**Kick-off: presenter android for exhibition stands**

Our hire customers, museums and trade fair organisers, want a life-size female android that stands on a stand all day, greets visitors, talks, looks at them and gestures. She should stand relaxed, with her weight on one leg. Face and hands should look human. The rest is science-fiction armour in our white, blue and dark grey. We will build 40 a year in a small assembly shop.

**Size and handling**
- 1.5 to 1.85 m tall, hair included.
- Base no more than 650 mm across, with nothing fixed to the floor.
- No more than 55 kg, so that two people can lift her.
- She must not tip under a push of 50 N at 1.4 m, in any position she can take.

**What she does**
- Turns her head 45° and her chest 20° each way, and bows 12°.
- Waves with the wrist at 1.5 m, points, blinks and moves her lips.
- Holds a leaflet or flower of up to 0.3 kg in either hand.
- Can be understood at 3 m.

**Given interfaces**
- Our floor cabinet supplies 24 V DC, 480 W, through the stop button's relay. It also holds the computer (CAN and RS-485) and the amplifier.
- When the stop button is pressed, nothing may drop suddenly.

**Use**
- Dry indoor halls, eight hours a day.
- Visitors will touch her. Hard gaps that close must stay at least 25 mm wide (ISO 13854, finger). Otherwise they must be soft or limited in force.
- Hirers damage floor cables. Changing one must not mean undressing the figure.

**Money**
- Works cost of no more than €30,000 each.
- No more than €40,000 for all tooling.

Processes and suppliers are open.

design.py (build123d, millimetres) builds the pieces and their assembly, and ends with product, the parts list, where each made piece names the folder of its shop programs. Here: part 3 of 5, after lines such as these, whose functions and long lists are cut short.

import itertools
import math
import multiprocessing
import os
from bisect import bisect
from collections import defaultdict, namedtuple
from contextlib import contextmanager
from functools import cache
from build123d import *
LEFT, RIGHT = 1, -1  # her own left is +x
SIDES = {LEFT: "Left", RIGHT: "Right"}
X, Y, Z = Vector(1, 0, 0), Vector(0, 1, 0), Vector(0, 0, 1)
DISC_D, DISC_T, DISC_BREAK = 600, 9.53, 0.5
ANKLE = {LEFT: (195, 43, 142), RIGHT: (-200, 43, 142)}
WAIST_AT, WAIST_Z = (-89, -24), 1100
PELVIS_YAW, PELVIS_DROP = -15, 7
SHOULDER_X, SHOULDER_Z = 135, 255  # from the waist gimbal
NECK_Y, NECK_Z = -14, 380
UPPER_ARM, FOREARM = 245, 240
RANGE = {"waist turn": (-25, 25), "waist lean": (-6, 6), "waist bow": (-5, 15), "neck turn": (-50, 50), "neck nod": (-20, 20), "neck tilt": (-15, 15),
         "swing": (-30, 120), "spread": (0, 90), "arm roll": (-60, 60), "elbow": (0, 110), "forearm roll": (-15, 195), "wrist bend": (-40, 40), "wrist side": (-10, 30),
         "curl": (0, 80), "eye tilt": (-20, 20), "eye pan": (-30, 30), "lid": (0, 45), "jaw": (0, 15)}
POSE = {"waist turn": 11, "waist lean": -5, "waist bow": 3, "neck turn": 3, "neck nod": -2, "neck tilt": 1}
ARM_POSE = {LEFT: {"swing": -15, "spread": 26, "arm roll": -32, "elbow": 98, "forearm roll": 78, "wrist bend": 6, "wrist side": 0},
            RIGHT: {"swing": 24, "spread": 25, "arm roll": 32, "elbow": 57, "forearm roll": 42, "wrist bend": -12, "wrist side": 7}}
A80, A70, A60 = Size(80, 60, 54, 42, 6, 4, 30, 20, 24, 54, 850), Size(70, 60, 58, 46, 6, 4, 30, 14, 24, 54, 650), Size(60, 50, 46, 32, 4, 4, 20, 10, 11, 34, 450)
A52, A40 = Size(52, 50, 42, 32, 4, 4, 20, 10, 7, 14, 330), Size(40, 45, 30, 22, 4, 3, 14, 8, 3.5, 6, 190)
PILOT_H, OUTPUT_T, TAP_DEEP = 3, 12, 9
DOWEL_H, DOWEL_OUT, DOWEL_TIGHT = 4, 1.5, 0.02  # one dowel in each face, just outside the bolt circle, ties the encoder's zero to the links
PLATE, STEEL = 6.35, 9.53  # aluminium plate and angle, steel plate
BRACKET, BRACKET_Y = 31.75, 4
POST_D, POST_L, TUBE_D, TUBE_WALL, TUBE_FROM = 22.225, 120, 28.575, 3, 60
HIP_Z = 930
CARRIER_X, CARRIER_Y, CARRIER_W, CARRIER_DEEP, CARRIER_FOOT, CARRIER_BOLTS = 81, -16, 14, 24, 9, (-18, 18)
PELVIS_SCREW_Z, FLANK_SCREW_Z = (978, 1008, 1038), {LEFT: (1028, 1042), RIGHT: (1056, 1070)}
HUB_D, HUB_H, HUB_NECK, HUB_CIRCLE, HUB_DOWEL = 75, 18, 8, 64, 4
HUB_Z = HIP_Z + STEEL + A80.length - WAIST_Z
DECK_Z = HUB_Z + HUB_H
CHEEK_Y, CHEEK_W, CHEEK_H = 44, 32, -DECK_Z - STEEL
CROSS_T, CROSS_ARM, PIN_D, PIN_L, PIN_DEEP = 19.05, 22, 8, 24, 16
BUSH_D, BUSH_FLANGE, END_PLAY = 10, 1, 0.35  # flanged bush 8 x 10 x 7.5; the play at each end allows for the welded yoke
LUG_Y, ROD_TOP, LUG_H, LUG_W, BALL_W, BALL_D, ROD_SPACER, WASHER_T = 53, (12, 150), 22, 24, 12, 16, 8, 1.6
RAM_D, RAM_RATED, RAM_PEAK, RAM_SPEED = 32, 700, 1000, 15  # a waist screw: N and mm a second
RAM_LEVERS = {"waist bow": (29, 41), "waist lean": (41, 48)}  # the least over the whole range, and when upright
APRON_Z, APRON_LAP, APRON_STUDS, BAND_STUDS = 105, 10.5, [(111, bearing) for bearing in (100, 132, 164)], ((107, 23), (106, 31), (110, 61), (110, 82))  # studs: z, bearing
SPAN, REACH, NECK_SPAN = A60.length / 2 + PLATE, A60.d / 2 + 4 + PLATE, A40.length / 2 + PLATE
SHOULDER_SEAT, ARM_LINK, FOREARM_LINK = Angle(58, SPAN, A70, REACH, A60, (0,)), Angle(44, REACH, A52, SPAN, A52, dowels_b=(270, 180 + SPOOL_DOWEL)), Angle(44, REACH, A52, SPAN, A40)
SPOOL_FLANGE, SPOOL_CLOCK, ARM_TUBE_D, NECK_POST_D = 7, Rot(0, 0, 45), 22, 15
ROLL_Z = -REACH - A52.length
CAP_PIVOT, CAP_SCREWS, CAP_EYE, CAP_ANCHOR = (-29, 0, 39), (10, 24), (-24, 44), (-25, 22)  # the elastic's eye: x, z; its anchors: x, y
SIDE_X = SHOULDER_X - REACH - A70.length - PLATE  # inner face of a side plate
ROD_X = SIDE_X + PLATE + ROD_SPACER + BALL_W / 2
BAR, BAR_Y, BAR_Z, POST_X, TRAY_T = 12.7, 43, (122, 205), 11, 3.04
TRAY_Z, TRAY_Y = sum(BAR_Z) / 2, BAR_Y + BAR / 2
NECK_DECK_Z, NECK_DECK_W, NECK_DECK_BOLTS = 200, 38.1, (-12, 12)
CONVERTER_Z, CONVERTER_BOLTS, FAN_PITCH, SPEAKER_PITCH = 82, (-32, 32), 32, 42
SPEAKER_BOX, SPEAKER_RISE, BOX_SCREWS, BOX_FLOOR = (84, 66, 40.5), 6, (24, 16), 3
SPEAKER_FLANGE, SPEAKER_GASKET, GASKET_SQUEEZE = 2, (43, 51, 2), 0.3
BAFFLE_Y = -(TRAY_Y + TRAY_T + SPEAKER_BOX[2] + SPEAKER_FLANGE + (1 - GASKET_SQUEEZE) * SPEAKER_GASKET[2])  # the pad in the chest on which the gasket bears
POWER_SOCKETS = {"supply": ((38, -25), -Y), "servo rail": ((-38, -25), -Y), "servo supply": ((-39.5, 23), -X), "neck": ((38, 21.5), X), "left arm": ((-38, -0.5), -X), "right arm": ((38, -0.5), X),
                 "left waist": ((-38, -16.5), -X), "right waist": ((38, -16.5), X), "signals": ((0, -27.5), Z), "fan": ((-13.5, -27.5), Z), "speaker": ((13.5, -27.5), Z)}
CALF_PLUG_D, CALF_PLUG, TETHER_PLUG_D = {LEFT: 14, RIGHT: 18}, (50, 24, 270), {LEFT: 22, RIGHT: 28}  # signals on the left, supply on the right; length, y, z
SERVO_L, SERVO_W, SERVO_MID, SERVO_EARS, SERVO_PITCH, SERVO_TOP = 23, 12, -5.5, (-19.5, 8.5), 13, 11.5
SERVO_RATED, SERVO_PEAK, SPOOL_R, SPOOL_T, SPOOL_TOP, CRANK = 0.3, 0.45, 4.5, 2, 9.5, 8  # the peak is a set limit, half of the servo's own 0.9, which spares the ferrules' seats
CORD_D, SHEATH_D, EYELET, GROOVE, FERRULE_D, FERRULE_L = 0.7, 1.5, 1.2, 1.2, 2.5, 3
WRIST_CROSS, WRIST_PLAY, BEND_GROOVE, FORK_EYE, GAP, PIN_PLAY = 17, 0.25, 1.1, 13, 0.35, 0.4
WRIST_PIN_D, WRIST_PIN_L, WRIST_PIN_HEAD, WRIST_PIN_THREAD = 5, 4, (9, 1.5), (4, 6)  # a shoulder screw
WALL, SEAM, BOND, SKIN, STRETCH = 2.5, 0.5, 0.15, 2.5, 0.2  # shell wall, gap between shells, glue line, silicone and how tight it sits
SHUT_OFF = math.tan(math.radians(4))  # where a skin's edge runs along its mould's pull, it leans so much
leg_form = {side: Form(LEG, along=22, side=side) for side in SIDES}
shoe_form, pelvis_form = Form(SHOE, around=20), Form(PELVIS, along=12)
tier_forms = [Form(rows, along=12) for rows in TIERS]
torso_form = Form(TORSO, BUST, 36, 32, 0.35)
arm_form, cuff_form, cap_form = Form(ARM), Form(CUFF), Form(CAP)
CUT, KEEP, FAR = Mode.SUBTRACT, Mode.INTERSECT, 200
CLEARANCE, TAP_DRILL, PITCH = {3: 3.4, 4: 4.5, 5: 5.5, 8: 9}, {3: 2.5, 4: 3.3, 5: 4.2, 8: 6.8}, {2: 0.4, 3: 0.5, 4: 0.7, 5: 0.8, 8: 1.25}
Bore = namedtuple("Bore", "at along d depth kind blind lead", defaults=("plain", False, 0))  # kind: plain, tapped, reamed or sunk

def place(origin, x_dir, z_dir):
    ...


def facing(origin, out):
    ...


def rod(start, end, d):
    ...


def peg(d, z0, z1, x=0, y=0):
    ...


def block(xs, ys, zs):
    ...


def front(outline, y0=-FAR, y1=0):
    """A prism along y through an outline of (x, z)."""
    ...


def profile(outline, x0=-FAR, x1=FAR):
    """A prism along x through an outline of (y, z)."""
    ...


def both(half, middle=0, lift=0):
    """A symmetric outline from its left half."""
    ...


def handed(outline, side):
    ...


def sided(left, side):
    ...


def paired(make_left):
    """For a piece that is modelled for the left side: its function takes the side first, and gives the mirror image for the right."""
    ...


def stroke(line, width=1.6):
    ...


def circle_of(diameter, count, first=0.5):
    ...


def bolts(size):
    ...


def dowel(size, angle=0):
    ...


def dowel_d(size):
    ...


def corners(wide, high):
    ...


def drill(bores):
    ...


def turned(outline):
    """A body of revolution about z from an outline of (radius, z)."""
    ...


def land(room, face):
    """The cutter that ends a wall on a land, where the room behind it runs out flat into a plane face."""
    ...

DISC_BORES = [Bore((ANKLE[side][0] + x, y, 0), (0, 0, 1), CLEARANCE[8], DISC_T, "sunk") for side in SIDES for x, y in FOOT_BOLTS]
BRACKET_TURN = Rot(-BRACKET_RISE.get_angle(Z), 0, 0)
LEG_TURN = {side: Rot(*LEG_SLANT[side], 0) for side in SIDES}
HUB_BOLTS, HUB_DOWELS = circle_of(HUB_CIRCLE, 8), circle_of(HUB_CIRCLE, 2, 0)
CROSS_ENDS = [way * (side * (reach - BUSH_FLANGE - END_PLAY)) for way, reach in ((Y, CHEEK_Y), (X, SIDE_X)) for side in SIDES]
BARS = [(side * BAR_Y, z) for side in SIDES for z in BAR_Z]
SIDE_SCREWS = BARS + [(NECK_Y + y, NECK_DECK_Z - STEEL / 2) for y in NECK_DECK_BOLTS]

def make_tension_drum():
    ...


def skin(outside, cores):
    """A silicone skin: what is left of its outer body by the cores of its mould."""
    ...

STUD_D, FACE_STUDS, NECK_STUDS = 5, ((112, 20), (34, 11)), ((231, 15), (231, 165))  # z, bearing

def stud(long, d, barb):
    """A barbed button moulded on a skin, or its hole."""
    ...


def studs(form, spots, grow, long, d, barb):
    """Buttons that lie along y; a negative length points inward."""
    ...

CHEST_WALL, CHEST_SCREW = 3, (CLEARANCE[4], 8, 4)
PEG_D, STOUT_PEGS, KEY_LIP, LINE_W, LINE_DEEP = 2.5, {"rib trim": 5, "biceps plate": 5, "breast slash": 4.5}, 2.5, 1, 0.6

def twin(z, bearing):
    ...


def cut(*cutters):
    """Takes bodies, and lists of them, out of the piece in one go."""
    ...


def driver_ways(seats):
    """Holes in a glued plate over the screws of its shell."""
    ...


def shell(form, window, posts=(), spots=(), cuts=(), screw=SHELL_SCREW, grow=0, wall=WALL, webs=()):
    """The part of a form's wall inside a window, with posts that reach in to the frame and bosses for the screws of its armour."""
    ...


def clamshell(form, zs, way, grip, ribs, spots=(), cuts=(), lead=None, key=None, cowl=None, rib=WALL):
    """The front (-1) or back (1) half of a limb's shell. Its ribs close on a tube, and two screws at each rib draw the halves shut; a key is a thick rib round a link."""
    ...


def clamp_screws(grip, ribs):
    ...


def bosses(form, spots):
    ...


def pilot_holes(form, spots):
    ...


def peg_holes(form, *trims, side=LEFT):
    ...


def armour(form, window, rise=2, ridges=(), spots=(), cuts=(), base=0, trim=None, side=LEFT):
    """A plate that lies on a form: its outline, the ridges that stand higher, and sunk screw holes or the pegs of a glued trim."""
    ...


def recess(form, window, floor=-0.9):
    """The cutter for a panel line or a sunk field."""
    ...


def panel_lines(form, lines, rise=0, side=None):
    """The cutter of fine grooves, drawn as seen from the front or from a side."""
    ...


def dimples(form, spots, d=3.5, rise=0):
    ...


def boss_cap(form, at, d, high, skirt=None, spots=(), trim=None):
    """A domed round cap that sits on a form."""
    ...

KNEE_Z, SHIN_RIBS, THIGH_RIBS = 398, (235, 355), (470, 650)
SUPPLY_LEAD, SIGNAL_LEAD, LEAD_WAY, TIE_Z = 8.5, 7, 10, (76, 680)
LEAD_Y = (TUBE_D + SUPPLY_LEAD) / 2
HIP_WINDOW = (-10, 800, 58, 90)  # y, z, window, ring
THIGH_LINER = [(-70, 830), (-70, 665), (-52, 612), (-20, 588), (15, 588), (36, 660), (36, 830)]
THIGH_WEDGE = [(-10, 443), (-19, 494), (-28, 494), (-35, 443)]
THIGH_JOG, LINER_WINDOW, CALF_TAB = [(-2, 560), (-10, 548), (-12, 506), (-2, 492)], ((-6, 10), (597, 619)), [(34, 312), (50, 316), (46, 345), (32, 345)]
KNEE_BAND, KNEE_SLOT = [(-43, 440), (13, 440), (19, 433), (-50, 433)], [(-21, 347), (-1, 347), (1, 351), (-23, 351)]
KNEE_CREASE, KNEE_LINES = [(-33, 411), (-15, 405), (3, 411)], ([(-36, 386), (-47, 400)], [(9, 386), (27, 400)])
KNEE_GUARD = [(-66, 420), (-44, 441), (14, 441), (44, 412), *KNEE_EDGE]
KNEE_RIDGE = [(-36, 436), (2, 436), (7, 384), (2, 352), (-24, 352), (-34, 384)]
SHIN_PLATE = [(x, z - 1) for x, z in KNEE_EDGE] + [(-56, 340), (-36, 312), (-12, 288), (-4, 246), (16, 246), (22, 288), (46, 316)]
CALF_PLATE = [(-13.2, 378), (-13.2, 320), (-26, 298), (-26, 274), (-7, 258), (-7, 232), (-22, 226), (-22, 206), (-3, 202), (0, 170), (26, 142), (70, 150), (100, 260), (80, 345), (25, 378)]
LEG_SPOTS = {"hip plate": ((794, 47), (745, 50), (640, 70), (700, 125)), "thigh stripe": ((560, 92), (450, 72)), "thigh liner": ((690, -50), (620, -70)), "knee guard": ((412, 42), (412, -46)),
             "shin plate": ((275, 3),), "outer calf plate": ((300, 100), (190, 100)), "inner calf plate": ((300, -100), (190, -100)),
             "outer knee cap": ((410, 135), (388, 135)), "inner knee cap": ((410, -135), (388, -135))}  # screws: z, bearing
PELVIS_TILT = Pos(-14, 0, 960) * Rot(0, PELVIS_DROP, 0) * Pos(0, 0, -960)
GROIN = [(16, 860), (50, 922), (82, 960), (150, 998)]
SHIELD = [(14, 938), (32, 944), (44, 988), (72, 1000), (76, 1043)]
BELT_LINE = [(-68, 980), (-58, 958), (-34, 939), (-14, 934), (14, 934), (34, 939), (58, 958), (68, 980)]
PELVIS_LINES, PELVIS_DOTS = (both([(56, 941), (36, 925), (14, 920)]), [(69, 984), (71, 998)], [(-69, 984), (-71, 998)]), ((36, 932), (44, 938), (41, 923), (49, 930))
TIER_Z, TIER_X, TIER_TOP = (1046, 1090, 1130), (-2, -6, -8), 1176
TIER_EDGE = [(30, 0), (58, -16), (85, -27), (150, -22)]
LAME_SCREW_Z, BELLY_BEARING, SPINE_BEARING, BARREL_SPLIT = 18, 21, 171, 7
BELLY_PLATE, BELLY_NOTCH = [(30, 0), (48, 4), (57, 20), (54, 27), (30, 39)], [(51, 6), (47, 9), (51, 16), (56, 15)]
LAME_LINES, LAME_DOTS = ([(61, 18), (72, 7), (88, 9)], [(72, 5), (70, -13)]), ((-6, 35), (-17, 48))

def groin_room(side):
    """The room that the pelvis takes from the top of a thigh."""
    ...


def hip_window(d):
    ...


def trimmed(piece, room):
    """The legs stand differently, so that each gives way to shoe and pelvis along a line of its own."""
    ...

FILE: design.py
@paired
def make_hip_inset():
    return armour(leg_form[LEFT], hip_window(HIP_WINDOW[2] - 2 * BOND), 3, base=1)


@paired
def make_tendon_strip():
    return armour(leg_form[LEFT], front(both([(7, 72), (14, 96), (18, 138)], 5), 0, FAR), 3, trim="tendon strip")


@paired
def thigh_liner():
    vents = [rod((0, y, z), (-FAR, y, z), 3.5) for y in (-46, -36) for z in range(630, 680, 12)]
    return armour(leg_form[LEFT], profile(THIGH_LINER, -20, -FAR), spots=LEG_SPOTS["thigh liner"], cuts=[vents, block((-FAR, 0), *LINER_WINDOW)])


def make_thigh_liner(side):
    return trimmed(thigh_liner(side), groin_room(side))


@paired
def make_thigh_wedge():
    return armour(leg_form[LEFT], front(THIGH_WEDGE), trim="thigh wedge")


@paired
def make_knee_guard():
    form = leg_form[LEFT]
    cuts = [recess(form, front(KNEE_SLOT), 1.5), panel_lines(form, [KNEE_CREASE], 8), panel_lines(form, KNEE_LINES, 3.5)]
    return armour(form, front(KNEE_GUARD, -FAR, -19), 3.5, [(front(KNEE_BAND), 6), (front(KNEE_RIDGE), 8)], LEG_SPOTS["knee guard"], cuts)


@paired
def make_knee_cap(way):
    form = leg_form[LEFT]
    skirt = form.solid(2) & block((way * 12 - 9, way * FAR), (-13.2, FAR), (KNEE_Z - 19.5, KNEE_Z + 21.5))
    return boss_cap(form, form.spot(KNEE_Z, way * 88), 34, 9, skirt, LEG_SPOTS["outer knee cap" if way > 0 else "inner knee cap"])


@paired
def make_shin_plate():
    return armour(leg_form[LEFT], front(SHIN_PLATE, -FAR, -14), 3, spots=LEG_SPOTS["shin plate"])


@paired
def make_calf_plate(way):
    window = profile(CALF_PLATE, (4 + 8 * way), way * FAR)
    tab = [(profile(CALF_TAB, 12, FAR), 7)] if way > 0 else []
    return armour(leg_form[LEFT], window, 2.5, tab, LEG_SPOTS["outer calf plate" if way > 0 else "inner calf plate"], [Pos(0, 0, -1) * front(SHIN_PLATE, -FAR, -13.5)])


def pelvis_levels(side, way):
    """The right belt latch lies over the carrier's lowest hole, so that side of the front takes the upper two."""
    return PELVIS_SCREW_Z[1:] if (side, way) == (RIGHT, -1) else PELVIS_SCREW_Z[:2]


def pelvis_screws(way):
    return [PELVIS_TILT.inverse() * facing((side * CARRIER_X, CARRIER_Y + way * CARRIER_DEEP / 2, z), Y * way) for side in SIDES for z in pelvis_levels(side, way)]


def pelvis_webs(way):
    """A web makes one beam of each pair of posts, so that the figure can be lifted by the hips: 251 N give 11.5 MPa."""
    face = CARRIER_Y + way * CARRIER_DEEP / 2
    return [PELVIS_TILT.inverse() * block((side * CARRIER_X - 2, side * CARRIER_X + 2), (face, way * FAR), pelvis_levels(side, way)) for side in SIDES]


def flank_screws(side):
    return [PELVIS_TILT.inverse() * facing((side * (CARRIER_X + CARRIER_W / 2), CARRIER_Y, z), X * side) for z in FLANK_SCREW_Z[side]]


def make_pelvis_shell(way):
    window = front(both([*GROIN, (150, 1028), (95, 1028), (70, 1041)]), CARRIER_Y + way * SEAM / 2, way * FAR)
    dots = [rod((side * x, -FAR, z), (side * x, -50, z), 2.5) for side in SIDES for x, z in PELVIS_DOTS]
    holes = peg_holes(pelvis_form, "belly shield", "cod plate", "belt latch") + peg_holes(pelvis_form, "belt latch", side=RIGHT)
    cuts = [front(stroke(BELT_LINE, 2.5), -FAR, -60), panel_lines(pelvis_form, PELVIS_LINES), dots, holes] if way < 0 else []
    return shell(pelvis_form, window, pelvis_screws(way), cuts=cuts, wall=CHEST_WALL, webs=pelvis_webs(way))


def make_gusset():
    wide, top = GROIN[0]
    with BuildPart() as gusset:
        add(pelvis_form.solid())
        add(block((-wide, wide), (-FAR, FAR), (837, top - BOND)), mode=KEEP)
        add(pelvis_form.solid(-6) & peg(2 * FAR, 840, top), mode=CUT)
    return gusset.part


def above_tier(k, lift=0):
    return front(both([*TIER_EDGE, (150, FAR)], TIER_X[k], TIER_Z[k] + lift), -FAR, FAR)


def make_belly_shield():
    return armour(pelvis_form, front(both(SHIELD)), cuts=[above_tier(0, -4), peg_holes(pelvis_form, "belt plate"), driver_ways(pelvis_screws(-1)), dimples(pelvis_form, twin(997, 22), rise=2.3)], trim="belly shield")


def make_cod_plate():
    return armour(pelvis_form, front(both([(13, 865), (11, 908)])), 3, trim="cod plate")


@paired
def make_belt_latch():
    return armour(pelvis_form, front([(62, 961), (70, 955), (86, 979), (78, 985)]), 4, [(front([(65, 974), (81, 964), (83, 966), (67, 977)]), 2.5)], trim="belt latch")


def plate_spots(k, bearing):
    """The screws of a plate that bridges both flanks."""
    return [(TIER_Z[k] + LAME_SCREW_Z, side * bearing) for side in SIDES]


def make_lame(side, k):
    """One of three overlapping flank plates, from below. The lowest is screwed on; a ledge seats each of the others on the one below."""
    seam, form = TIER_X[k] + side * SEAM / 2, tier_forms[k]

    def edge(tier, lift):
        return [(seam, TIER_Z[tier] + lift)] + [(TIER_X[tier] + side * x, TIER_Z[tier] + lift + z) for x, z in TIER_EDGE]

    top = edge(k + 1, 6) if k < 2 else [(seam, TIER_TOP), (seam + side * 150, TIER_TOP - 24 + side * 18)]
    window = front(edge(k, 0) + top[::-1], -FAR, FAR)
    marks = [dimples(form, [(TIER_Z[k] + z, side * bearing) for z, bearing in LAME_DOTS]), peg_holes(form, f"flank clip {k}", side=side),
             panel_lines(form, [[(TIER_X[k] + side * x, TIER_Z[k] + z) for x, z in line] for line in LAME_LINES])]
    spots = [spot for bearing in (BELLY_BEARING, SPINE_BEARING) for spot in plate_spots(k, bearing) if spot[1] * side > 0]
    if k == 0:
        return shell(form, window, flank_screws(side), spots, marks)
    with BuildPart() as lame:
        add(form.solid())
        add(window, mode=KEEP)
        add((form.solid(-WALL) & above_tier(k, WALL)) - bosses(form, spots), mode=CUT)
        add(tier_forms[k - 1].solid(BOND), mode=CUT)
        cut(*marks, pilot_holes(form, spots))
    return lame.part


def make_flank_clip(side, k):
    z = TIER_Z[k] - 21
    return armour(tier_forms[k], profile([(-54, z), (-28, z), (-30, z + 20), (-46, z + 20)], 0, side * FAR), 3, trim=f"flank clip {k}", side=side)


def make_belly_plate(k):
    """Plates 0 to 2 lie on the lames, from below."""
    outline = BELLY_PLATE if k < 2 else [*BELLY_PLATE[:3], (56, 35), (46, 45)]
    barrel = front(both([(20, 1), (19, 11)], TIER_X[k], TIER_Z[k]))
    cuts = [[front([(TIER_X[k] + side * x, TIER_Z[k] + z) for x, z in BELLY_NOTCH]) for side in SIDES], panel_lines(tier_forms[k], [both([(24, 2), (21, 14)], TIER_X[k], TIER_Z[k])], 5)]
    cuts.append(panel_lines(tier_forms[k], [[(TIER_X[k] + side * BARREL_SPLIT, TIER_Z[k] + z) for z in (0, 12)] for side in SIDES], 8.5))
    if k < 2:
        cuts.append(above_tier(k + 1, -1))
    if k != 1:
        cuts.append(peg_holes(tier_forms[k], f"belly inlay {k}"))
    return armour(tier_forms[k], front(both(outline, TIER_X[k], TIER_Z[k])), 5, [(barrel, 8.5)], plate_spots(k, BELLY_BEARING), cuts)


def make_belly_inlay(k):
    return armour(tier_forms[k], front(both([(26, 22), (36, 35)], TIER_X[k], TIER_Z[k] + 2 * k)), base=5, trim=f"belly inlay {k}")


def make_belt_plate():
    notches = [front([(side * (x - 5), 1004 + z) for x, z in BELLY_NOTCH]) for side in SIDES]
    return armour(pelvis_form, front(both([(24, 1002), (44, 1008), (51, 1024), (30, 1040)])), 4, [(front(both([(18, 1004), (17, 1012)])), 6.5)],
                  cuts=[peg_holes(pelvis_form, "belt inlay"), notches, panel_lines(pelvis_form, [both([(22, 1004), (19, 1015)])], 6)], base=2, trim="belt plate")


def make_belt_inlay():
    return armour(pelvis_form, front(both([(22, 1022), (31, 1034)])), base=6, trim="belt inlay")


def make_spine_plate(k):
    return armour(tier_forms[k], front(both([(16, 1), (24, 18), (20, 36)], TIER_X[k], TIER_Z[k]), 0, FAR), 4, spots=plate_spots(k, SPINE_BEARING))


# Chest
ARMHOLE_X, ARMHOLE_R = 92, 58  # the flat round a shoulder
CHEST_RIM = [(45, 85), (62, 73), (85, 67), (130, 56)]
NECKLINE = [(83, 335), (77, 281), (58, 256), (30, 241)]
COLLAR = [(55, 218), (68, 225), (112, 226), (112, 335), *NECKLINE]
COLLAR_BLOCK = [(34, 243), (46, 224), (60, 221), (72, 234), (70, 250), (57, 255), (53, 261), (31, 249)]
COLLAR_RIBS, COLLAR_SEAM = ([(74, 244), (90, 254), (90, 258), (73, 249)], [(72, 227), (79, 227), (83, 232), (77, 236)]), [(70, 265), (91, 265)]
BREASTBONE = [(17, 114), (12, 135), (12, 158), (30, 184), (66, 206), (71, 224), (55, 217)]
BREASTBONE_RIDGES = (([(28, 192), (46, 214)], 7), ([(15, 193), (13, 198)], 10), ([(10, 118), (7, 148)], 7), ([(3.5, 122), (3.5, 134)], 9.5))
BREAST_WING = [(18, 114), (31, 120), (32, 140), (84, 184), (91, 212), (98, 224), (72, 224), (67, 205), (31, 183), (13, 158), (13, 135)]
BREAST_STUD = [(32, 112), (46, 130), (68, 116), (66, 97), (36, 102)]
BREAST_SLASH, SLASH_BREAK = [(-74, 198), (-57, 178), (-44, 158), (-38, 162), (-50, 184), (-67, 204)], [(-60, 178), (-58, 176), (-47, 185), (-49, 187)]
CHEST_EDGE = [(13, 112), (20, 106), (34, 101), (66, 96), (90, 98), (130, 109)]  # where the hard shell ends, 25 from the lames in every pose
RIB_BAND, BAND_ENDS = [(85, 60), (93, 115)], (64, 114)  # its raised front; its lower and upper edge at the side seams
GRILLE, GRILLE_BARS = [(6, 161), (12.5, 176), (10.5, 184)], (-4.5, 0, 4.5)  # 390 mm2 are open, 28% of the cone
RIB_TRIM = [(-62, 70), (-50, 100), (-68, 112), (-58, 140), (-44, 128), (-36, 96), (-46, 68)]
BREAST_LINE, WING_LINE = [(37, 136), (84, 176)], [(64, 200), (78, 182)]
CHEST_SPOTS = {"collar": twin(240, 48), LEFT: ((212, 41),), RIGHT: ((212, -41),), "breastbone": (*twin(207, 26), (153, 0))}


def chest_screws(way):
    return [facing((side * POST_X, way * (TRAY_Y + TRAY_T), z), Y * way) for side in SIDES for z in BAR_Z]


def armholes():
    return [facing((0, 0, SHOULDER_Z), X * side) * turned([(0, 60), (A70.d / 2 + 3, 60), (A70.d / 2 + 3, ARMHOLE_X), (ARMHOLE_R, ARMHOLE_X), (70, 125), (0, 125)]) for side in SIDES]


def armhole_lands(grow, x=ARMHOLE_X, reach=FAR):
    """The cutters that blunt a wall's inner edge round both shoulders."""
    left = land(torso_form.solid(grow), Plane.YZ.offset(x)) & rod(Z * SHOULDER_Z, (FAR, 0, SHOULDER_Z), 2 * reach)
    return [sided(left, side) for side in SIDES]


def make_chest_shell(way):
    window = front(both([*(CHEST_EDGE if way < 0 else [(130, APRON_Z)]), (130, 335), *NECKLINE]), way * SEAM / 2, way * FAR)
    if way < 0:
        baffle, (bore, rim, _) = facing((0, BAFFLE_Y, TRAY_Z + SPEAKER_RISE), -Y), SPEAKER_GASKET
        cuts = [front(both(GRILLE)) + baffle * turned([(0, 0), (bore / 2, 0), (8, 3), (0, 3)]), hem_studs(BAND_STUDS, 8, STUD_D), [torso_form.spot(122, side * 50) * peg(5, -5, 2) for side in SIDES],
                panel_lines(torso_form, [handed(BREAST_LINE, side) for side in SIDES]), [hole for side in SIDES for hole in peg_holes(torso_form, "breast stud", "breast slash", "rib trim", side=side)]]
        spots, pads = [spot for spots in CHEST_SPOTS.values() for spot in spots], [baffle * peg(rim + 1, 0, 30)]
    else:
        cuts, spots, pads = [[block((-30, 30), (70, FAR), (z, z + 4)) for z in range(140, 190, 9)], hem_studs(APRON_STUDS, 8, STUD_D), peg_holes(torso_form, "collar back")], [], []
    with BuildPart() as half:
        add(shell(torso_form, window, chest_screws(way), spots, armholes() + cuts + studs(torso_form, NECK_STUDS, -4.3, 8, STUD_D, 2.6), CHEST_SCREW, wall=CHEST_WALL, webs=pads))
        cut(armhole_lands(-CHEST_WALL, reach=ARMHOLE_R + 2))
    return half.part


def hem_studs(spots, long, d):
    return [torso_form.spot(z, side * bearing, -4.3) * stud(long, d, 2.6) for z, bearing in spots for side in SIDES]

def apron_bodies():
    """The back's lower edge, which passes the lames, is soft: it folds over a finger with some 5 N, and the hard shell above it stays 25 away from them."""
    with BuildPart() as outside:
        add(torso_form.solid() & peg(2 * FAR, 0, APRON_Z - SEAM))
        add([torso_form.solid(-CHEST_WALL - BOND), *hem_studs(APRON_STUDS, 3.6, STUD_D + 2 * STRETCH)])
    with BuildPart() as lining:
        add(torso_form.solid(-SKIN) & peg(2 * FAR, 0, APRON_Z - 3))
        add(torso_form.solid(-CHEST_WALL - BOND - SKIN))
    edge = block((-FAR, FAR), (-FAR, FAR), (0, 2 * FAR)) - front(both([*CHEST_RIM, (130, APRON_Z + APRON_LAP)]), SEAM / 2, FAR)
    return outside.part - edge, [block((-FAR, FAR), (-FAR, SEAM / 2), (0, 2 * FAR)), lining.part]


def make_waist_apron():
    return skin(*apron_bodies())


def rib_band_bodies():
    """The lower edge of front and flanks, soft like the apron. The rib trims end on it in free tongues, which spring aside with 1.3 N a mm."""
    def below(gap):
        return front(both([*CHEST_EDGE, (130, 0)], lift=-gap), -FAR, FAR)

    with BuildPart() as outside:
        add([torso_form.solid() & below(SEAM), torso_form.solid(3) & (below(SEAM) & front(both(RIB_BAND), -FAR, -64))])
        add([torso_form.solid(-CHEST_WALL - BOND), *hem_studs(BAND_STUDS, 3.6, STUD_D + 2 * STRETCH)])
        add(front(both([*CHEST_RIM, (130, APRON_Z + APRON_LAP)]), -FAR, -SEAM / 2), mode=KEEP)
    with BuildPart() as lining:
        add(torso_form.solid(-2) & below(3))
        add(torso_form.solid(-CHEST_WALL - BOND - 2))
    vents = [front(handed([(39, 90), (55, 86), (56, 91), (40, 95)], side), -FAR, -70) for side in SIDES]  # the fan draws its air here
    (low, high), flare = BAND_ENDS, FAR * SHUT_OFF
    behind = profile([(-SEAM / 2, low), (-FAR, low - flare), (-FAR, 0), (FAR, 0), (FAR, FAR), (-FAR, FAR), (-FAR, high + flare), (-SEAM / 2, high)])
    return outside.part, [behind, lining.part, *vents]


def make_rib_band():
    return skin(*rib_band_bodies())


def make_collar(way):
    window, edge = front(both(COLLAR), way * SEAM / 2, way * FAR), ARMHOLE_X - 1
    if way > 0:
        return armour(torso_form, window & block((-edge, edge), (0, FAR), (0, 2 * FAR)), 4, cuts=armhole_lands(BOND, edge), trim="collar back")
    ridges = [(front(handed(COLLAR_BLOCK, side)), 7) for side in SIDES] + [(front(both([(24, 224), (27, 238)])), 7)]
    ridges += [(front(handed(rib, side)), 5.5) for rib in COLLAR_RIBS for side in SIDES]
    marks = [panel_lines(torso_form, [handed(COLLAR_SEAM, side) for side in SIDES], 3), recess(torso_form, front(both([(19, 220), (19, 223)])), 1.2)]
    scallops = [rod((x, -FAR, 241), (x, 0, 241), 6) for x in (-21, -7, 7, 21)]
    eyes = [recess(torso_form, front(handed([(50, 236), (58, 229), (67, 237), (59, 245)], side)), 2) for side in SIDES]
    return armour(torso_form, window, 3, ridges, CHEST_SPOTS["collar"], armholes() + armhole_lands(BOND) + scallops + eyes + marks)


def make_breastbone():
    grille = front(both(GRILLE)) - [block((x - 0.5, x + 0.5), (-FAR, 0), (0, FAR)) for x in GRILLE_BARS]
    ridges = [(front(both(half)), high) for half, high in BREASTBONE_RIDGES]
    return armour(torso_form, front(both(BREASTBONE)), 3, ridges, CHEST_SPOTS["breastbone"], [grille, peg_holes(torso_form, "badge"), dimples(torso_form, twin(126, 4.5), 2.5, 7)])


def make_badge():
    return armour(torso_form, front(both([(8, 157), (18, 176), (16, 190)])), 4, cuts=[front(both(GRILLE))], base=3, trim="badge")


@paired
def make_breast_wing():
    return armour(torso_form, front(BREAST_WING), spots=CHEST_SPOTS[LEFT], cuts=[panel_lines(torso_form, [WING_LINE], 2)])


@paired
def make_breast_stud():
    return armour(torso_form, front(BREAST_STUD), 3, cuts=[recess(torso_form, rod((49, -FAR, 112), (49, 0, 112), 13), 1.2)], trim="breast stud")


@paired
def make_breast_slash():
    return armour(torso_form, profile(BREAST_SLASH, 0, FAR), cuts=[recess(torso_form, profile(SLASH_BREAK, 0, FAR), 1)], trim="breast slash")


@paired
def make_rib_trim():
    return armour(torso_form, profile(RIB_TRIM, 0, FAR), trim="rib trim")


# Arms
SHOULDER_RIBS, ARM_RIBS, CUFF_RIBS = (-72,), (-115, -180), (-68,)
ARM_RIB_T, ARM_LEAD_WAY = 6, (16, 31)  # the window behind the seat passes the loom's plugs
SHOULDER_PLATE = [(-13, -1), (-13, -46), (0, -52), (20, -46), (24, -1)]
SHOULDER_SLOTS, FOREARM_LINE = ([(-26, -82), (-17, -82)], [(-12, -82), (-4, -82)]), [(-20, -88), (-11, -48)]
CAP_VENTS = [(20 + 5 * row, 90 + way * (112 - 9 * k - 4.5 * (row % 2))) for row in range(4) for k in range(4) for way in SIDES]  # one cap serves both shoulders
BICEPS_PLATE = [(12, -198), (12, -190), (6, -152)]
ELBOW_PAD = [(14, -258), (24, -240), (24, -215), (14, -192)]
ARM_COWL, ARM_VENT = [(35.5, -94), (39, -94), (47.5, -134), (35.5, -146)], [(-3, -103), (-15, -103), (-15, -108), (-20, -108), (-20, -120), (-12, -120), (-12, -125), (-3, -125)]
HOSE_D, HOSE_MOUTH, HOSE_WAY, HOSE_Z = 6, Vector(41.5, 0, -140), Vector(0.6, 0, -0.8), -82  # where the outer hose leaves the cowl, and both enter the forearm
ELBOW_COVER_D, CUFF_SPOTS = 54, (*twin(-95.5, 35), (-95.5, 180))


# Every lead lies in a wide window, or in a notch that is open to a seam or an edge, so that a finished loom goes in and out with its plugs on.
@paired
def make_shoulder_shell(way):
    """Its key sits on the actuator's rear face and round the link's heel, 34 above the clamped rib: it can't turn, slide or rock."""
    armpit = front([(-FAR, -65), (-31, -65), (-15, -36), (-15, 20), (-FAR, 20)], -FAR, FAR)
    half, socket = ARM_LINK.width / 2 + BOND, -REACH - SOCKET_Z
    cuts = [armpit, peg(A52.d + 2 * BOND, -REACH - 6, BOND - REACH)]
    if way < 0:
        cuts.append(block((-half, -8), (-SPAN - BOND, 0), (-REACH - 6, -REACH)))  # ends the lip bluntly before the armpit
        cuts += [block((-half, half), (-SPAN - BOND, 0), (-REACH - BOND, 0)), dimples(arm_form, ((-18, 48), (-62, 48)), 4), panel_lines(arm_form, SHOULDER_SLOTS, side=RIGHT), peg_holes(arm_form, "shoulder plate")]
    else:
        cuts += [peg(2 * half, -REACH, 0), rod((0, 20, socket), (0, FAR, socket), 12), block((-FAR, 0), (20, FAR), (socket - 4, socket + 4))]
    return clamshell(arm_form, (ROLL_Z + 1, 0), way, A52.d, SHOULDER_RIBS, cuts=cuts, lead=8, key=(-REACH - KEY_LIP, PLATE - REACH))


def make_arm_shell(side, way):
    """Both halves close on the tube with whole seats. The key lies on the tube's flange and along the edges of the elbow's link: it can't turn or slide down."""
    link, half, flange = REACH - UPPER_ARM + BOND, ARM_LINK.width / 2 + BOND, A52.output + 2 * BOND
    key = (link - KEY_LIP, link + SPOOL_FLANGE + KEY_LIP)
    cuts = [profile([(y, z - UPPER_ARM) for y, z in ((-FAR, 38), (-20, 38), (-8, 31), (14, 31), (30, 20), (FAR, 20), (FAR, -40), (-FAR, -40))]),
            sided(rod(HOSE_MOUTH - HOSE_WAY * 24, HOSE_MOUTH + HOSE_WAY * 6, HOSE_D + 2), side),
            block((-side * SPAN, side * (SPAN + BOND)), (-half, half), (key[0] - 1, link)) + peg(flange, key[0], link + SPOOL_FLANGE) + peg(flange - 4, *key)]
    if way < 0:
        cuts += [recess(arm_form, block((edge * 24, edge * 25.2), (-FAR, 0), (-196, -100))) for edge in SIDES]
        cuts += [recess(arm_form, profile(ARM_VENT, 0, -side * FAR), -WALL - 0.5), dimples(arm_form, ((-102, side * 24), (-131, -side * 80), *twin(-200, 24)), 4), peg_holes(arm_form, "biceps plate")]
    else:
        cuts += [peg_holes(arm_form, "elbow pad"), block((-LEAD_WAY, LEAD_WAY), ARM_LEAD_WAY, (key[0] - 1, ARM_RIBS[0] + ARM_RIB_T))]
    return clamshell(arm_form, (-UPPER_ARM, ROLL_Z - 1), way, ARM_TUBE_D, ARM_RIBS, cuts=cuts, key=key, cowl=front(handed(ARM_COWL, side), -8, 8), rib=ARM_RIB_T)


def make_forearm_shell(way):
    """Its key has a groove for the link's edge and a corner for the heel, 30 above the clamped rib: it can't turn, slide or rock."""
    x, y, top = SPAN + BOND, FOREARM_LINK.width / 2 + BOND, PLATE - REACH + BOND
    cuts = [profile([(-FAR, -59), (-24, -59), (-8, -32), (16, -32), (30, -22), (FAR, -22), (FAR, 0), (-FAR, 0)]), peg(A40.d + 2 * BOND, -REACH - 6, -REACH),
            block((-x, x), (-y, y), (-REACH - BOND, top)), block((-x, x), (-y, y - 5), (-REACH, 0)), rod((-FAR, 0, HOSE_Z), (FAR, 0, HOSE_Z), HOSE_D + 2)]
    if way < 0:
        cuts += [front(both([(6, -101), (6, HOSE_Z + 2), (3, HOSE_Z + 5)]), -FAR, -25), *(panel_lines(cuff_form, [FOREARM_LINE], side=side) for side in SIDES)]
    else:
        cuts += [[block((side * (x - PLATE - 2 * BOND), side * x), (0, y), (-REACH, 0)) for side in SIDES], block((-29, 29), (0, 9), (-REACH - 6, -REACH)), peg_holes(cuff_form, "forearm pad")]
    return clamshell(cuff_form, (-100, -20), way, A40.d, CUFF_RIBS, CUFF_SPOTS, cuts, LEAD_WAY, key=(-REACH - KEY_LIP, top + KEY_LIP))


@paired
def make_shoulder_plate():
    return armour(arm_form, front(SHOULDER_PLATE), trim="shoulder plate")


def make_biceps_plate():
    return armour(arm_form, front(both(BICEPS_PLATE)), trim="biceps plate")


def make_elbow_pad():
    return armour(arm_form, front(both(ELBOW_PAD), 0, FAR), 3, trim="elbow pad")


def make_forearm_pad():
    return armour(cuff_form, front(both([(24, -84), (34, -62), (34, -36), (20, -24)]), 0, FAR), cuts=driver_ways(clamp_screws(A40.d, CUFF_RIBS)), trim="forearm pad")


def make_cuff(side):
    clasp = profile(both([(8, -112), (12, -108), (12, -92)]), 0, side * FAR)
    return armour(cuff_form, peg(FAR, -114, -91), 2.5, [(peg(FAR, -113, -106), 4), (clasp, 8)], CUFF_SPOTS)


def make_elbow_cover():
    r = ELBOW_COVER_D / 2
    with BuildPart() as cover:
        add(turned([(5, -3), (A52.pilot / 2 - 0.1, -3), (A52.pilot / 2 - 0.1, 0), (r, 0), (r, 4), (r - 3, 7), (11, 7), (10, 8), (5, 8)]))
        add([peg(7.6, 0, 8, x, y) for x, y in bolts(A52)] + [peg(3, 5.8, 8, x, y) for x, y in circle_of(2 * r - 11, 8)], mode=CUT)
        cut([peg(7, 2, 8, x, y) for x, y in circle_of(2 * r, 4, 0)])
    return cover.part


def make_shoulder_cap():
    x, _, z = CAP_PIVOT
    lugs = [front([(x - 3.5, z - 2.5), (x, z - 5), (x + 6, z - 5), (x + 12, 70), (x - 3.5, 70)], way * (4 + GAP), way * 10) for way in SIDES]
    with BuildPart() as room:
        add(cap_form.solid(-WALL))
        add(lugs, mode=CUT)
    with BuildPart() as cap:
        add(cap_form.solid())
        add(front([(-35, 14), (-24, -8), (-14, -19), (8, -19), (26, -2), (FAR, -2), (FAR, 70), (-29, 70), (-35, 36)], -FAR, FAR), mode=KEEP)
        add(room.part, mode=CUT)
        add([rod((x, -FAR, z), (x, 10, z), 3 + 2 * BOND), *dimples(cap_form, CAP_VENTS, 2.5)], mode=CUT)
        add([rod((CAP_EYE[0], -10, CAP_EYE[1]), (CAP_EYE[0], 10, CAP_EYE[1]), 2.4), *dimples(cap_form, ((8, 48), (8, 132)), 4)], mode=CUT)
    return cap.part


# ---------------------------------------------------------------- bought parts
HEADS = {"ISO4762": {2: (3.8, 2), 3: (5.5, 3), 4: (7, 4), 5: (8.5, 5), 8: (13, 8)}, "ISO7380": {3: (5.7, 1.65), 4: (7.6, 2.2)}, "TAPPING": {2.2: (4.2, 1.8), 2.9: (5.5, 2.4)}}
SOCKET_Z = 12  # an actuator's plug socket, from its rear face


@cache
def make_screw(name):
    kind, size = name.split()
    d, length = map(float, size.lstrip("M").split("x"))
    if kind == "ISO10642":
        top, head = 0, [(d / 2, -0.62 * d), (1.12 * d, 0)]
    else:
        wide, top = HEADS[kind][d]
        head = [(d / 2, 0), (wide / 2, 0), (wide / 2, top)] if kind == "ISO4762" else [(d / 2, 0), (wide / 2, 0), (wide / 2, 0.4 * top), (0.3 * wide, top)]
    with BuildPart() as screw:
        add(turned([(0, -length), (d / 2, -length), *head, (0, top)]))
        with BuildSketch(Plane.XY.offset(top)):
            RegularPolygon(0.42 * d, 6)
        extrude(amount=-0.4 * d, mode=CUT)
    return screw.part


def make_pin(d, length):
    with BuildPart() as pin:
        add(peg(d, 0, length))
        chamfer(pin.edges().filter_by(GeomType.CIRCLE), d / 10)
    return pin.part


def make_sleeve(bore, d, length):
    with BuildPart() as sleeve:
        add(peg(d, 0, length))
        Hole(bore / 2)
    return sleeve.part


def make_bush():
    with BuildPart() as bush:
        add([peg(15, -BUSH_FLANGE, 0), peg(BUSH_D + 0.03, 0, 6.5)])
        Hole(PIN_D / 2 + 0.025)
    return bush.part


def make_gimbal_pin():
    with BuildPart() as pin:
        add(make_pin(PIN_D, PIN_L))
        drill([Bore((0, 0, PIN_L), (0, 0, -1), 5, 8, "tapped", True)])  # for the puller
    return pin.part


def make_wrist_pin():
    (head, high), (d, long), r = WRIST_PIN_HEAD, WRIST_PIN_THREAD, WRIST_PIN_D / 2 - 0.01
    with BuildPart() as screw:
        add(turned([(0, -long), (d / 2, -long), (d / 2, 0), (r, 0), (r, WRIST_PIN_L), (head / 2, WRIST_PIN_L), (head / 2, WRIST_PIN_L + high), (0, WRIST_PIN_L + high)]))
        with BuildSketch(Plane.XY.offset(WRIST_PIN_L + high)):
            RegularPolygon(1.25, 6, major_radius=False)
        extrude(amount=-2, mode=CUT)
    return screw.part


def make_ferrule():
    with BuildPart() as ferrule:
        add(turned([(0.45, 0), (FERRULE_D / 2 - 0.2, 0), (FERRULE_D / 2, 0.2), (FERRULE_D / 2, FERRULE_L), (SHEATH_D / 2 + 0.05, FERRULE_L), (SHEATH_D / 2 + 0.05, 0.6), (0.45, 0.6)]))
    return ferrule.part


def make_cone_spacer():
    with BuildPart() as spacer:
        add(turned([(4.1, 0), (9, 0), (9, 2), (5.5, ROD_SPACER - 2), (5.5, ROD_SPACER), (4.1, ROD_SPACER)]))
    return spacer.part


def make_nut():
    with BuildPart() as nut:
        with BuildSketch():
            RegularPolygon(6.5, 6, major_radius=False)
        extrude(amount=6.8)
        add(turned([(4, 0), (6.4, 0), (7.6, 0.8), (7.6, 6), (6.4, 6.8), (4, 6.8)]), mode=KEEP)
    return nut.part


def make_grommet():
    r = A80.bore / 2
    with BuildPart() as grommet:
        add(turned([(r - 1.4, -14), (r - 0.3, -14), (r + STRETCH, -12), (r + STRETCH, 0), (r + 3, 0), (r + 3, 2), (r, 2), (r - 1.4, 0)]))
    return grommet.part


def make_cable_tie():
    """Drawn round a leg tube and the lead behind it."""
    with BuildSketch() as bundle:
        Circle(TUBE_D / 2)
        with Locations((0, LEAD_Y)):
            Circle(SUPPLY_LEAD / 2)
        slope = math.asin((TUBE_D - SUPPLY_LEAD) / 2 / LEAD_Y)
        Polygon(*both([(r * math.cos(slope), y + r * math.sin(slope)) for r, y in ((TUBE_D / 2, 0), (SUPPLY_LEAD / 2, LEAD_Y))]), align=None)
    with BuildPart() as tie:
        extrude(offset(bundle.sketch, 1.3, mode=Mode.PRIVATE) - bundle.sketch, 2.4, both=True)
        add(block((TUBE_D / 2 + 0.3, TUBE_D / 2 + 5.9), (-4, 4), (-3.95, 3.95)))
    return tie.part


def make_actuator_case(size):
    r, pilot, floor, face = size.d / 2, size.pilot / 2 - 0.02, size.length - OUTPUT_T - 0.05, size.length - 2
    with BuildPart() as case:
        add(turned([(size.bore / 2, -PILOT_H), (pilot - 0.5, -PILOT_H), (pilot, 0.5 - PILOT_H), (pilot, 0), (r - 1, 0), (r, 1), (r, face - 1), (r - 1, face),
                    (size.output / 2 + 0.05, face), (size.output / 2 + 0.05, floor), (size.bore / 2, floor)]))
        add([peg(size.thread, 0, TAP_DEEP, x, y) for x, y in bolts(size)], mode=CUT)
        add(Pos(*dowel(size), -DOWEL_H) * make_pin(dowel_d(size), 2 * DOWEL_H))
        add([block((-5, 5), (way * (r - 5), way * r), (SOCKET_Z - 4, SOCKET_Z + 4)) for way in SIDES], mode=CUT)  # sockets for supply and bus, in and out
    return case.part


def make_actuator_output(size):
    pilot, face = size.pilot / 2 - 0.02, size.length
    with BuildPart() as output:
        add(turned([(size.bore / 2, face - OUTPUT_T), (size.output / 2, face - OUTPUT_T), (size.output / 2, face), (pilot, face), (pilot, face + PILOT_H - 0.5), (pilot - 0.5, face + PILOT_H), (size.bore / 2, face + PILOT_H)]))
        add([peg(size.thread, face - TAP_DEEP, face, x, y) for x, y in bolts(size)], mode=CUT)
        add(Pos(*dowel(size), face - DOWEL_H) * make_pin(dowel_d(size), 2 * DOWEL_H))
    return output.part


def rod_eye():
    add(rod(X * -4.5, X * 4.5, 24))
    add(Solid.make_sphere(BALL_D / 2 + 0.05, Plane.YZ), mode=CUT)


def make_screw_actuator_body():
    with BuildPart() as body:
        add(turned([(0, 9), (4, 9), (4, 18), (RAM_D / 2, 22), (RAM_D / 2, 104), (10, 110), (10, 160), (5.05, 160), (5.05, 80), (0, 80)]))
        rod_eye()
    return body.part


def make_screw_actuator_rod():
    with BuildPart() as ram:
        add([peg(10, -98, -16), peg(8, -16, -9)])
        rod_eye()
    return ram.part


def make_rod_ball():
    with BuildPart() as ball:
        Sphere(BALL_D / 2)
        Box(BALL_D, BALL_D, BALL_W, mode=KEEP)
        Hole(4.02)
    return ball.part


def make_servo_case():
    y = SERVO_W / 2
    with BuildPart() as case:
        add([block((SERVO_MID - SERVO_L / 2, SERVO_MID + SERVO_L / 2), (-y, y), (-16, 7)), block((SERVO_EARS[0] - 2, SERVO_EARS[1] + 2), (-y, y), (0, 2))])
        add([peg(5, 0.95, 7), *(peg(2.3, 0, 2, ear) for ear in SERVO_EARS)], mode=CUT)
    return case.part


def make_servo_spool():
    with BuildPart() as drum:
        add([peg(4.9, 1, SPOOL_TOP), Pos(0, 0, SPOOL_TOP - SPOOL_T) * make_tension_drum()])
        add(peg(3, 2, SPOOL_TOP), mode=CUT)
    return drum.part


def make_servo_crank():
    with BuildPart() as crank:
        with BuildSketch(Plane.XY.offset(7.5)), Locations((0, CRANK / 2)):
            SlotCenterToCenter(CRANK, 6.5, rotation=90)
        extrude(amount=SERVO_TOP - 7.5)
        add(peg(4.9, 1, 7.5))
        add(peg(2, 7.5, SERVO_TOP, 0, CRANK), mode=CUT)
    return crank.part


def make_speaker():
    with BuildPart() as speaker:
        with BuildSketch():
            RectangleRounded(52, 52, 5)
            with Locations(*corners(SPEAKER_PITCH, SPEAKER_PITCH)):
                Circle(1.7, mode=CUT)
        extrude(amount=SPEAKER_FLANGE)
        add(turned([(0, -18), (14, -18), (14, -8), (22, 0), (0, 0)]))
        add(turned([(0, -2), (7, -4), (21, 2), (0, 2)]), mode=CUT)
    return speaker.part


def make_fan():
    with BuildPart() as fan:
        with BuildSketch():
            RectangleRounded(40, 40, 3)
            Circle(19, mode=CUT)
            Circle(10)
            with PolarLocations(14, 7):
                Rectangle(12, 2, rotation=25)
            with Locations(*corners(FAN_PITCH, FAN_PITCH)):
                Circle(1.7, mode=CUT)
        extrude(amount=10)
    return fan.part


def make_converter():
    with BuildPart() as converter:
        add([block((-20, 20), (-27.5, 27.5), (0, 18)), block((-8, 8), (-36, 36), (0, 2))])
        add([peg(CLEARANCE[3], 0, 2, 0, y) for y in CONVERTER_BOLTS] + [block((x - 1.5, x + 1.5), (-27.5, 27.5), (13, 18)) for x in range(-15, 16, 6)], mode=CUT)
    return converter.part


def make_calf_plug(side):
    r, length, half = CALF_PLUG_D[side] / 2, CALF_PLUG[0], CALF_PLUG[0] / 2
    with BuildPart() as plug:
        add(turned([(0, 0), (0.7 * r, 0), (r, half / 2), (r, half - 0.3), (r - 0.3, half), (r, half + 0.3), (r, length - half / 2), (0.7 * r, length), (0, length)]))
    return plug.part


def make_tether_plug(side):
    r = TETHER_PLUG_D[side] / 2
    with BuildPart() as plug:
        add(turned([(0, 0), (9, 0), (r - 1, 14), (r - 1, 40), (r, 40), (r, 56), (r - 4, 56), (r - 4, 48), (0, 48)]))
    return plug.part


# ---------------------------------------------------------------- putting it together
# Every screw and nut on a metal thread is fitted with medium thread locker.
PLACES, BODIES = defaultdict(list), defaultdict(list)
STEPS = [[]]  # the order of assembly, and above it the groups that are being built aside
JOINS, JOINTS, DRIVES, COUPLES, LOOPS, FOLLOWERS, STOPS, SLINGS, TOOLS, CABLES = ([] for _ in range(10))
LINKS = {}
HERE = Location()


def numbers(vector, digits=3):
    return [round(v, digits) for v in vector]


def screw_name(standard):
    kind, size = standard.split()
    return {"ISO4762": "Cap screw ", "ISO7380": "Button screw ", "ISO10642": "Countersunk screw ", "TAPPING": "Tapping screw "}[kind] + size


class Link(namedtuple("Link", "body frame")):
    """A body, and a frame on it in which its pieces are placed."""

    def at(self, shift):
        return Link(self.body, self.frame * shift)

    def point(self, local=(0, 0, 0)):
        return (self.frame * Pos(local)).position

    def way(self, local):
        return numbers((self.point(local) - self.point()).normalized(), 6)

    def own(self, piece, at=HERE):
        PLACES[piece].append(self.frame * at)
        BODIES[self.body].append(name := f"{piece}-{len(PLACES[piece])}")
        return name

    def bring(self, names, way, travel=80):
        """The way is a direction, or a list of moves from its place outward."""
        how = {"path": [numbers(self.point(move) - self.point()) for move in way]} if isinstance(way, list) else {"from": self.way(way), "travel": travel}
        STEPS[-1].append({"put": names, **how} if STEPS[-1] else {"put": names})

    def put(self, piece, at=HERE, way=Z, travel=80, **joins):
        name = self.own(piece, at)
        self.bring([name], way, travel)
        JOINS.extend([name, other, kind] for kind, others in joins.items() for other in others)
        return name

    def screws(self, standard, seats, lift=0, reach=2):
        """Screws that go in the same way are one step."""
        steps = defaultdict(list)
        for seat in seats:
            steps[tuple(numbers(Plane(seat).z_dir, 6))].append(self.own(screw_name(standard), seat * Pos(0, 0, lift)))
        for way, names in steps.items():
            self.bring(names, way, float(standard.split("x")[1]) + reach)

    def flange(self, size, seat, thick=PLATE, reach=2):
        """The screws of an actuator's flange, through a plate whose far face is the seat."""
        length = max(n for n in (10, 12, 14, 16, 20, 25) if n <= thick + 2 * size.thread + 0.5)
        self.screws(f"ISO4762 M{size.thread}x{length}", [seat * Pos(x, y, thick) for x, y in bolts(size)], reach=reach)

    def hinge(self, name, body, axis, angle=0, limits=None):
        JOINTS.append({"name": name, "type": "hinge", "on": self.body, "moves": body, "at": numbers(self.point()), "axis": self.way(axis)})
        if limits:
            JOINTS[-1]["range"] = [limit - angle for limit in limits]
        LINKS[body] = Link(body, self.frame * Location((0, 0, 0), tuple(axis), angle))
        return LINKS[body]

    @contextmanager
    def group(self, name, way, travel=80):
        STEPS.append([])
        yield
        steps = STEPS.pop()
        STEPS[-1].append({"group": name, "steps": steps})
        self.bring(["@" + name], way, travel)

    def via(self, point, way):
        return [self.body, numbers(self.point(point), 2), self.way(way)]


def drive(joint, by, rated, peak, speed, **more):
    DRIVES.append({"joint": joint, "by": by, "rated": round(rated, 2), "peak": round(peak, 2), "speed": speed, **more})


def actuator(joint, size, holder, turner, at, way, speed, backward=False, clock=HERE):
    """A joint actuator with its case on the holder and its output on the turner."""
    pair = [holder.own(f"Actuator {size.d} case", at), turner.own(f"Actuator {size.d} output", at * clock)]
    holder.bring(pair, way)
    drive(joint, pair[::-1] if backward else pair, size.rated, size.peak, speed)
    return pair[0]


def servo(name, holder, at, horn, clock=0):
    """A micro servo; its horn is a body of its own."""
    seat = holder.at(at)
    turner = seat.hinge(name, name + " horn", Z, clock)
    pair = [seat.own("Servo case"), turner.own(horn)]
    seat.bring(pair, Z, 25)
    seat.screws("TAPPING 2.2x6.5", [Pos(ear, 0, 2) for ear in SERVO_EARS])
    return pair, turner


def tension(horn):
    """The drum is turned against the spool until the pair of cords is taut, and the horn screw clamps it there: 1500 N hold 1.6 N m, against the servo's 0.9."""
    horn.put("Tension drum", Pos(0, 0, SPOOL_TOP), travel=20)
    horn.screws("ISO7380 M3x6", [Pos(0, 0, SPOOL_TOP + SPOOL_T)])


def ferrules(link, host, mouths):
    for at in mouths:
        link.at(at).put("Ferrule", Pos(0, 0, -FERRULE_L), travel=FERRULE_L + 1, glue=[host])


def bushed(link, at, bush, long, screw, reach=2):
    """A pivot: the screw clamps a bush."""
    link.at(at).put(bush, travel=long + reach)
    link.screws(screw, [at], long, reach)


def cable(d, *points, finish="black rubber"):
    CABLES.append({"d": d, "finish": finish, "through": list(points)})


def plug(socket, pin=0):
    """The start of a lead on the power board: the mouth of its socket and the back of its plug. The thin leads of the upright ones turn down at once."""
    (x, y), out = POWER_SOCKETS[socket]
    board = LINKS["power board"]
    if out == Z:
        return [board.via((x + pin, y, 11), -Y)]
    return [board.via(Vector(x, y, 4.5) + Z.cross(out) * pin + out * reach, out) for reach in (10, 22)]


def backward(points):
    return [[body, at, [-v for v in way]] for body, at, way in reversed(points)]


def cord(*points):
    """Braided Vectran line of 650 N, which doesn't creep. Knotted it holds 320 N, so a servo (200 N at its spool) gives way first."""
    cable(CORD_D, *points, finish="white plastic")


def sheathed(*points):
    """A stretch of a tendon that runs in a PTFE-lined coil between two ferrules, and so keeps its length as the joints on its way bend."""
    cable(SHEATH_D, *points, finish="grey plastic")
    return points


def build_stand():
    ground = LINKS["stand"] = Link("stand", HERE)
    hips = LINKS["hips"] = ground.at(Pos(*WAIST_AT) * Rot(0, 0, PELVIS_YAW))
    with ground.group("legs", Z):  # MIG fillet welds, in a jig
        plate = hips.put("Pelvis plate", Pos(0, 0, HIP_Z))
        for side, name in SIDES.items():
            leg, x = ground.at(Pos(ANKLE[side]) * LEG_TURN[side]), ANKLE[side][0]
            tube = leg.put(f"{name} leg tube", way=-Z, weld=[plate])
            post = leg.put(f"{name} ankle post", way=-Z, weld=[tube])
            bracket = ground.put("Foot bracket", Pos(x, BRACKET_Y, DISC_T + STEEL) * BRACKET_TURN, -Z, weld=[post])
            ground.put("Foot plate", Pos(x, 0, DISC_T), -Z, weld=[bracket])
    for k, side in enumerate(SIDES):
        ground.put("Sole", Pos(ANKLE[side][0], 0, 0), -Z, glue=[f"Foot plate-{k + 1}"])
    ground.put("Base disc", way=-Z)
    ground.screws("ISO10642 M8x20", [facing(bore.at, -Z) for bore in DISC_BORES], -0.04)
    return hips


def build_waist(hips):
    fixed = hips.at(Pos(0, 0, WAIST_Z))
    waist = fixed.hinge("waist turn", "waist", Z, POSE["waist turn"], RANGE["waist turn"])
    floor = HIP_Z + STEEL - WAIST_Z
    actuator("waist turn", A80, fixed, waist, Pos(0, 0, floor), Z, 30)
    fixed.flange(A80, place(Z * floor, X, -Z), STEEL)
    with waist.group("waist hub", Z):
        hub = waist.put("Waist hub", Pos(0, 0, HUB_Z))
        for x, y in HUB_DOWELS:
            waist.put("Dowel 4x16", Pos(x, y, DECK_Z - 8), press=[hub])
    waist.flange(A80, Pos(0, 0, HUB_Z), HUB_H)
    waist.put("Waist grommet", Pos(0, 0, DECK_Z), press=[hub])
    with waist.group("waist yoke", Z):  # TIG fillet welds
        deck = waist.put("Waist deck", Pos(0, 0, DECK_Z))
        cheeks = [waist.put("Waist cheek", place(Y * way * CHEEK_Y, X * -way, Y * way), weld=[deck]) for way in SIDES]
        for side in SIDES:
            waist.put("Rod lug", place((side * (SIDE_X + PLATE), LUG_Y, LUG_H - CHEEK_H), Y * -side, X * -side), weld=[deck])
    waist.screws("ISO4762 M5x20", [Pos(x, y, -CHEEK_H) for x, y in HUB_BOLTS])
    for way, cheek in zip(SIDES, cheeks):
        waist.put("Flanged bush", facing(Y * way * CHEEK_Y, Y * way), Y * -way, 20, press=[cheek])
    for side in SIDES:
        foot = hips.at(Pos(side * CARRIER_X, CARRIER_Y, HIP_Z + STEEL))
        foot.put("Shell carrier")
        foot.screws("ISO4762 M4x16", [Pos(0, y, CARRIER_FOOT) for y in CARRIER_BOLTS])
    cross = waist.hinge("waist lean", "waist cross", Y, POSE["waist lean"], RANGE["waist lean"])
    chest = cross.hinge("waist bow", "chest", X, POSE["waist bow"], RANGE["waist bow"])
    spider = cross.put("Waist cross", Pos(0, 0, -CROSS_T / 2))
    for k, end in enumerate(CROSS_ENDS):
        if k == 2:
            build_chest(chest)
        out = end.normalized()
        cross.put("Gimbal pin", facing(end - out * PIN_DEEP, out), out, 30, press=[spider])
    rams = [build_ram(side, waist, chest) for side in SIDES]
    for ram, (joint, (least, lever)), other in zip(rams, RAM_LEVERS.items(), reversed(RAM_LEVERS)):
        of_both = 2 * least / 1000
        # The screws have no brake: their threads lock themselves
        drive(joint, ram, RAM_RATED * of_both, RAM_PEAK * of_both, round(math.degrees(RAM_SPEED / lever)), brake=True, **{"with": other})
    build_trays(chest)
    return chest


def build_ram(side, waist, chest):
    name = f"{SIDES[side].lower()} waist screw"
    low, high = (link.at(place((side * ROD_X, *at), Z, X * side)) for link, at in ((waist, (LUG_Y, LUG_H - CHEEK_H)), (chest, ROD_TOP)))
    along = (high.point() - low.point()).normalized()
    across = Vector(waist.way(Y)).cross(along)
    body = LINKS[name] = Link(name, place(low.point(), across, along))
    ram = Link(name + " rod", place(high.point(), across, along))
    JOINTS.append({"name": name + " eye", "type": "ball", "on": "waist", "moves": body.body, "at": numbers(low.point()), "axis": numbers(along, 6), "range": [-10, 10]})
    JOINTS.append({"name": name + " stroke", "type": "slide", "on": body.body, "moves": ram.body, "at": numbers(body.point(Z * 140)), "axis": numbers(along, 6), "range": [-20, 20]})
    LOOPS.append({"between": [ram.body, "chest"], "type": "ball", "at": numbers(high.point()), "axis": high.way(Z)})
    unit = [body.own("Screw actuator body"), ram.own("Screw actuator rod"), low.own("Rod end ball"), high.own("Rod end ball")]
    low.bring([end.own("Rod end spacer", Pos(0, 0, -BALL_W / 2 - ROD_SPACER)) for end in (low, high)], Z, 30)
    waist.bring(unit, Y)
    for end, screw in ((low, "ISO4762 M8x30"), (high, "ISO4762 M8x35")):
        end.put("Washer M8", Pos(0, 0, BALL_W / 2), travel=20)
        end.screws(screw, [Pos(0, 0, BALL_W / 2 + WASHER_T)])
    high.put("Nut M8", place(Z * (SIDE_X - ROD_X), X, -Z), -Z, 10)
    return unit[:2]


def build_chest(chest):
    with chest.group("chest frame", Z):
        for side, name in SIDES.items():
            joint = f"{name.lower()} swing"
            shoulder = chest.at(Pos(side * SHOULDER_X, 0, SHOULDER_Z))
            seat = shoulder.hinge(joint, f"{name.lower()} shoulder", -X, ARM_POSE[side]["swing"], RANGE["swing"])
            rear = X * -side * (REACH + A70.length)
            with chest.group(f"{name.lower()} side", X * side):
                plate = chest.put("Side plate", place(X * (side * (SIDE_X + PLATE / 2) - PLATE / 2), Y, X))
                chest.put("Flanged bush", facing(X * side * SIDE_X, X * side), X * -side, 20, press=[plate])
                actuator(joint, A70, shoulder, seat, place(rear, Y, X * side), X * side, 90, clock=Rot(0, 0, 180))
                shoulder.flange(A70, place(rear, Y, X * -side))
                if side == LEFT:
                    face = chest.at(place((SIDE_X, 0, CONVERTER_Z), -Y, -X))
                    face.put("Servo supply")
                    face.screws("ISO4762 M3x8", [Pos(0, y, 2) for y in CONVERTER_BOLTS])
            if side == LEFT:
                chest.bring([chest.own("Cross bar", place((0, y - BAR / 2, z), X, Y)) for y, z in BARS], -X)
                base = chest.at(Pos(0, NECK_Y, NECK_Z))
                neck = base.hinge("neck turn", "neck", Z, POSE["neck turn"], RANGE["neck turn"])
                with chest.group("neck base", -X):
                    base.put("Neck deck", Pos(0, 0, NECK_DECK_Z - STEEL - NECK_Z))
                    actuator("neck turn", A40, base, neck, Pos(0, 0, NECK_DECK_Z - NECK_Z), Z, 90, clock=SPOOL_CLOCK)
                    base.flange(A40, place(Z * (NECK_DECK_Z - NECK_Z), X, -Z), STEEL)
            chest.screws("ISO7380 M4x16", [facing((side * (SIDE_X + PLATE), y, z), X * side) for y, z in SIDE_SCREWS])
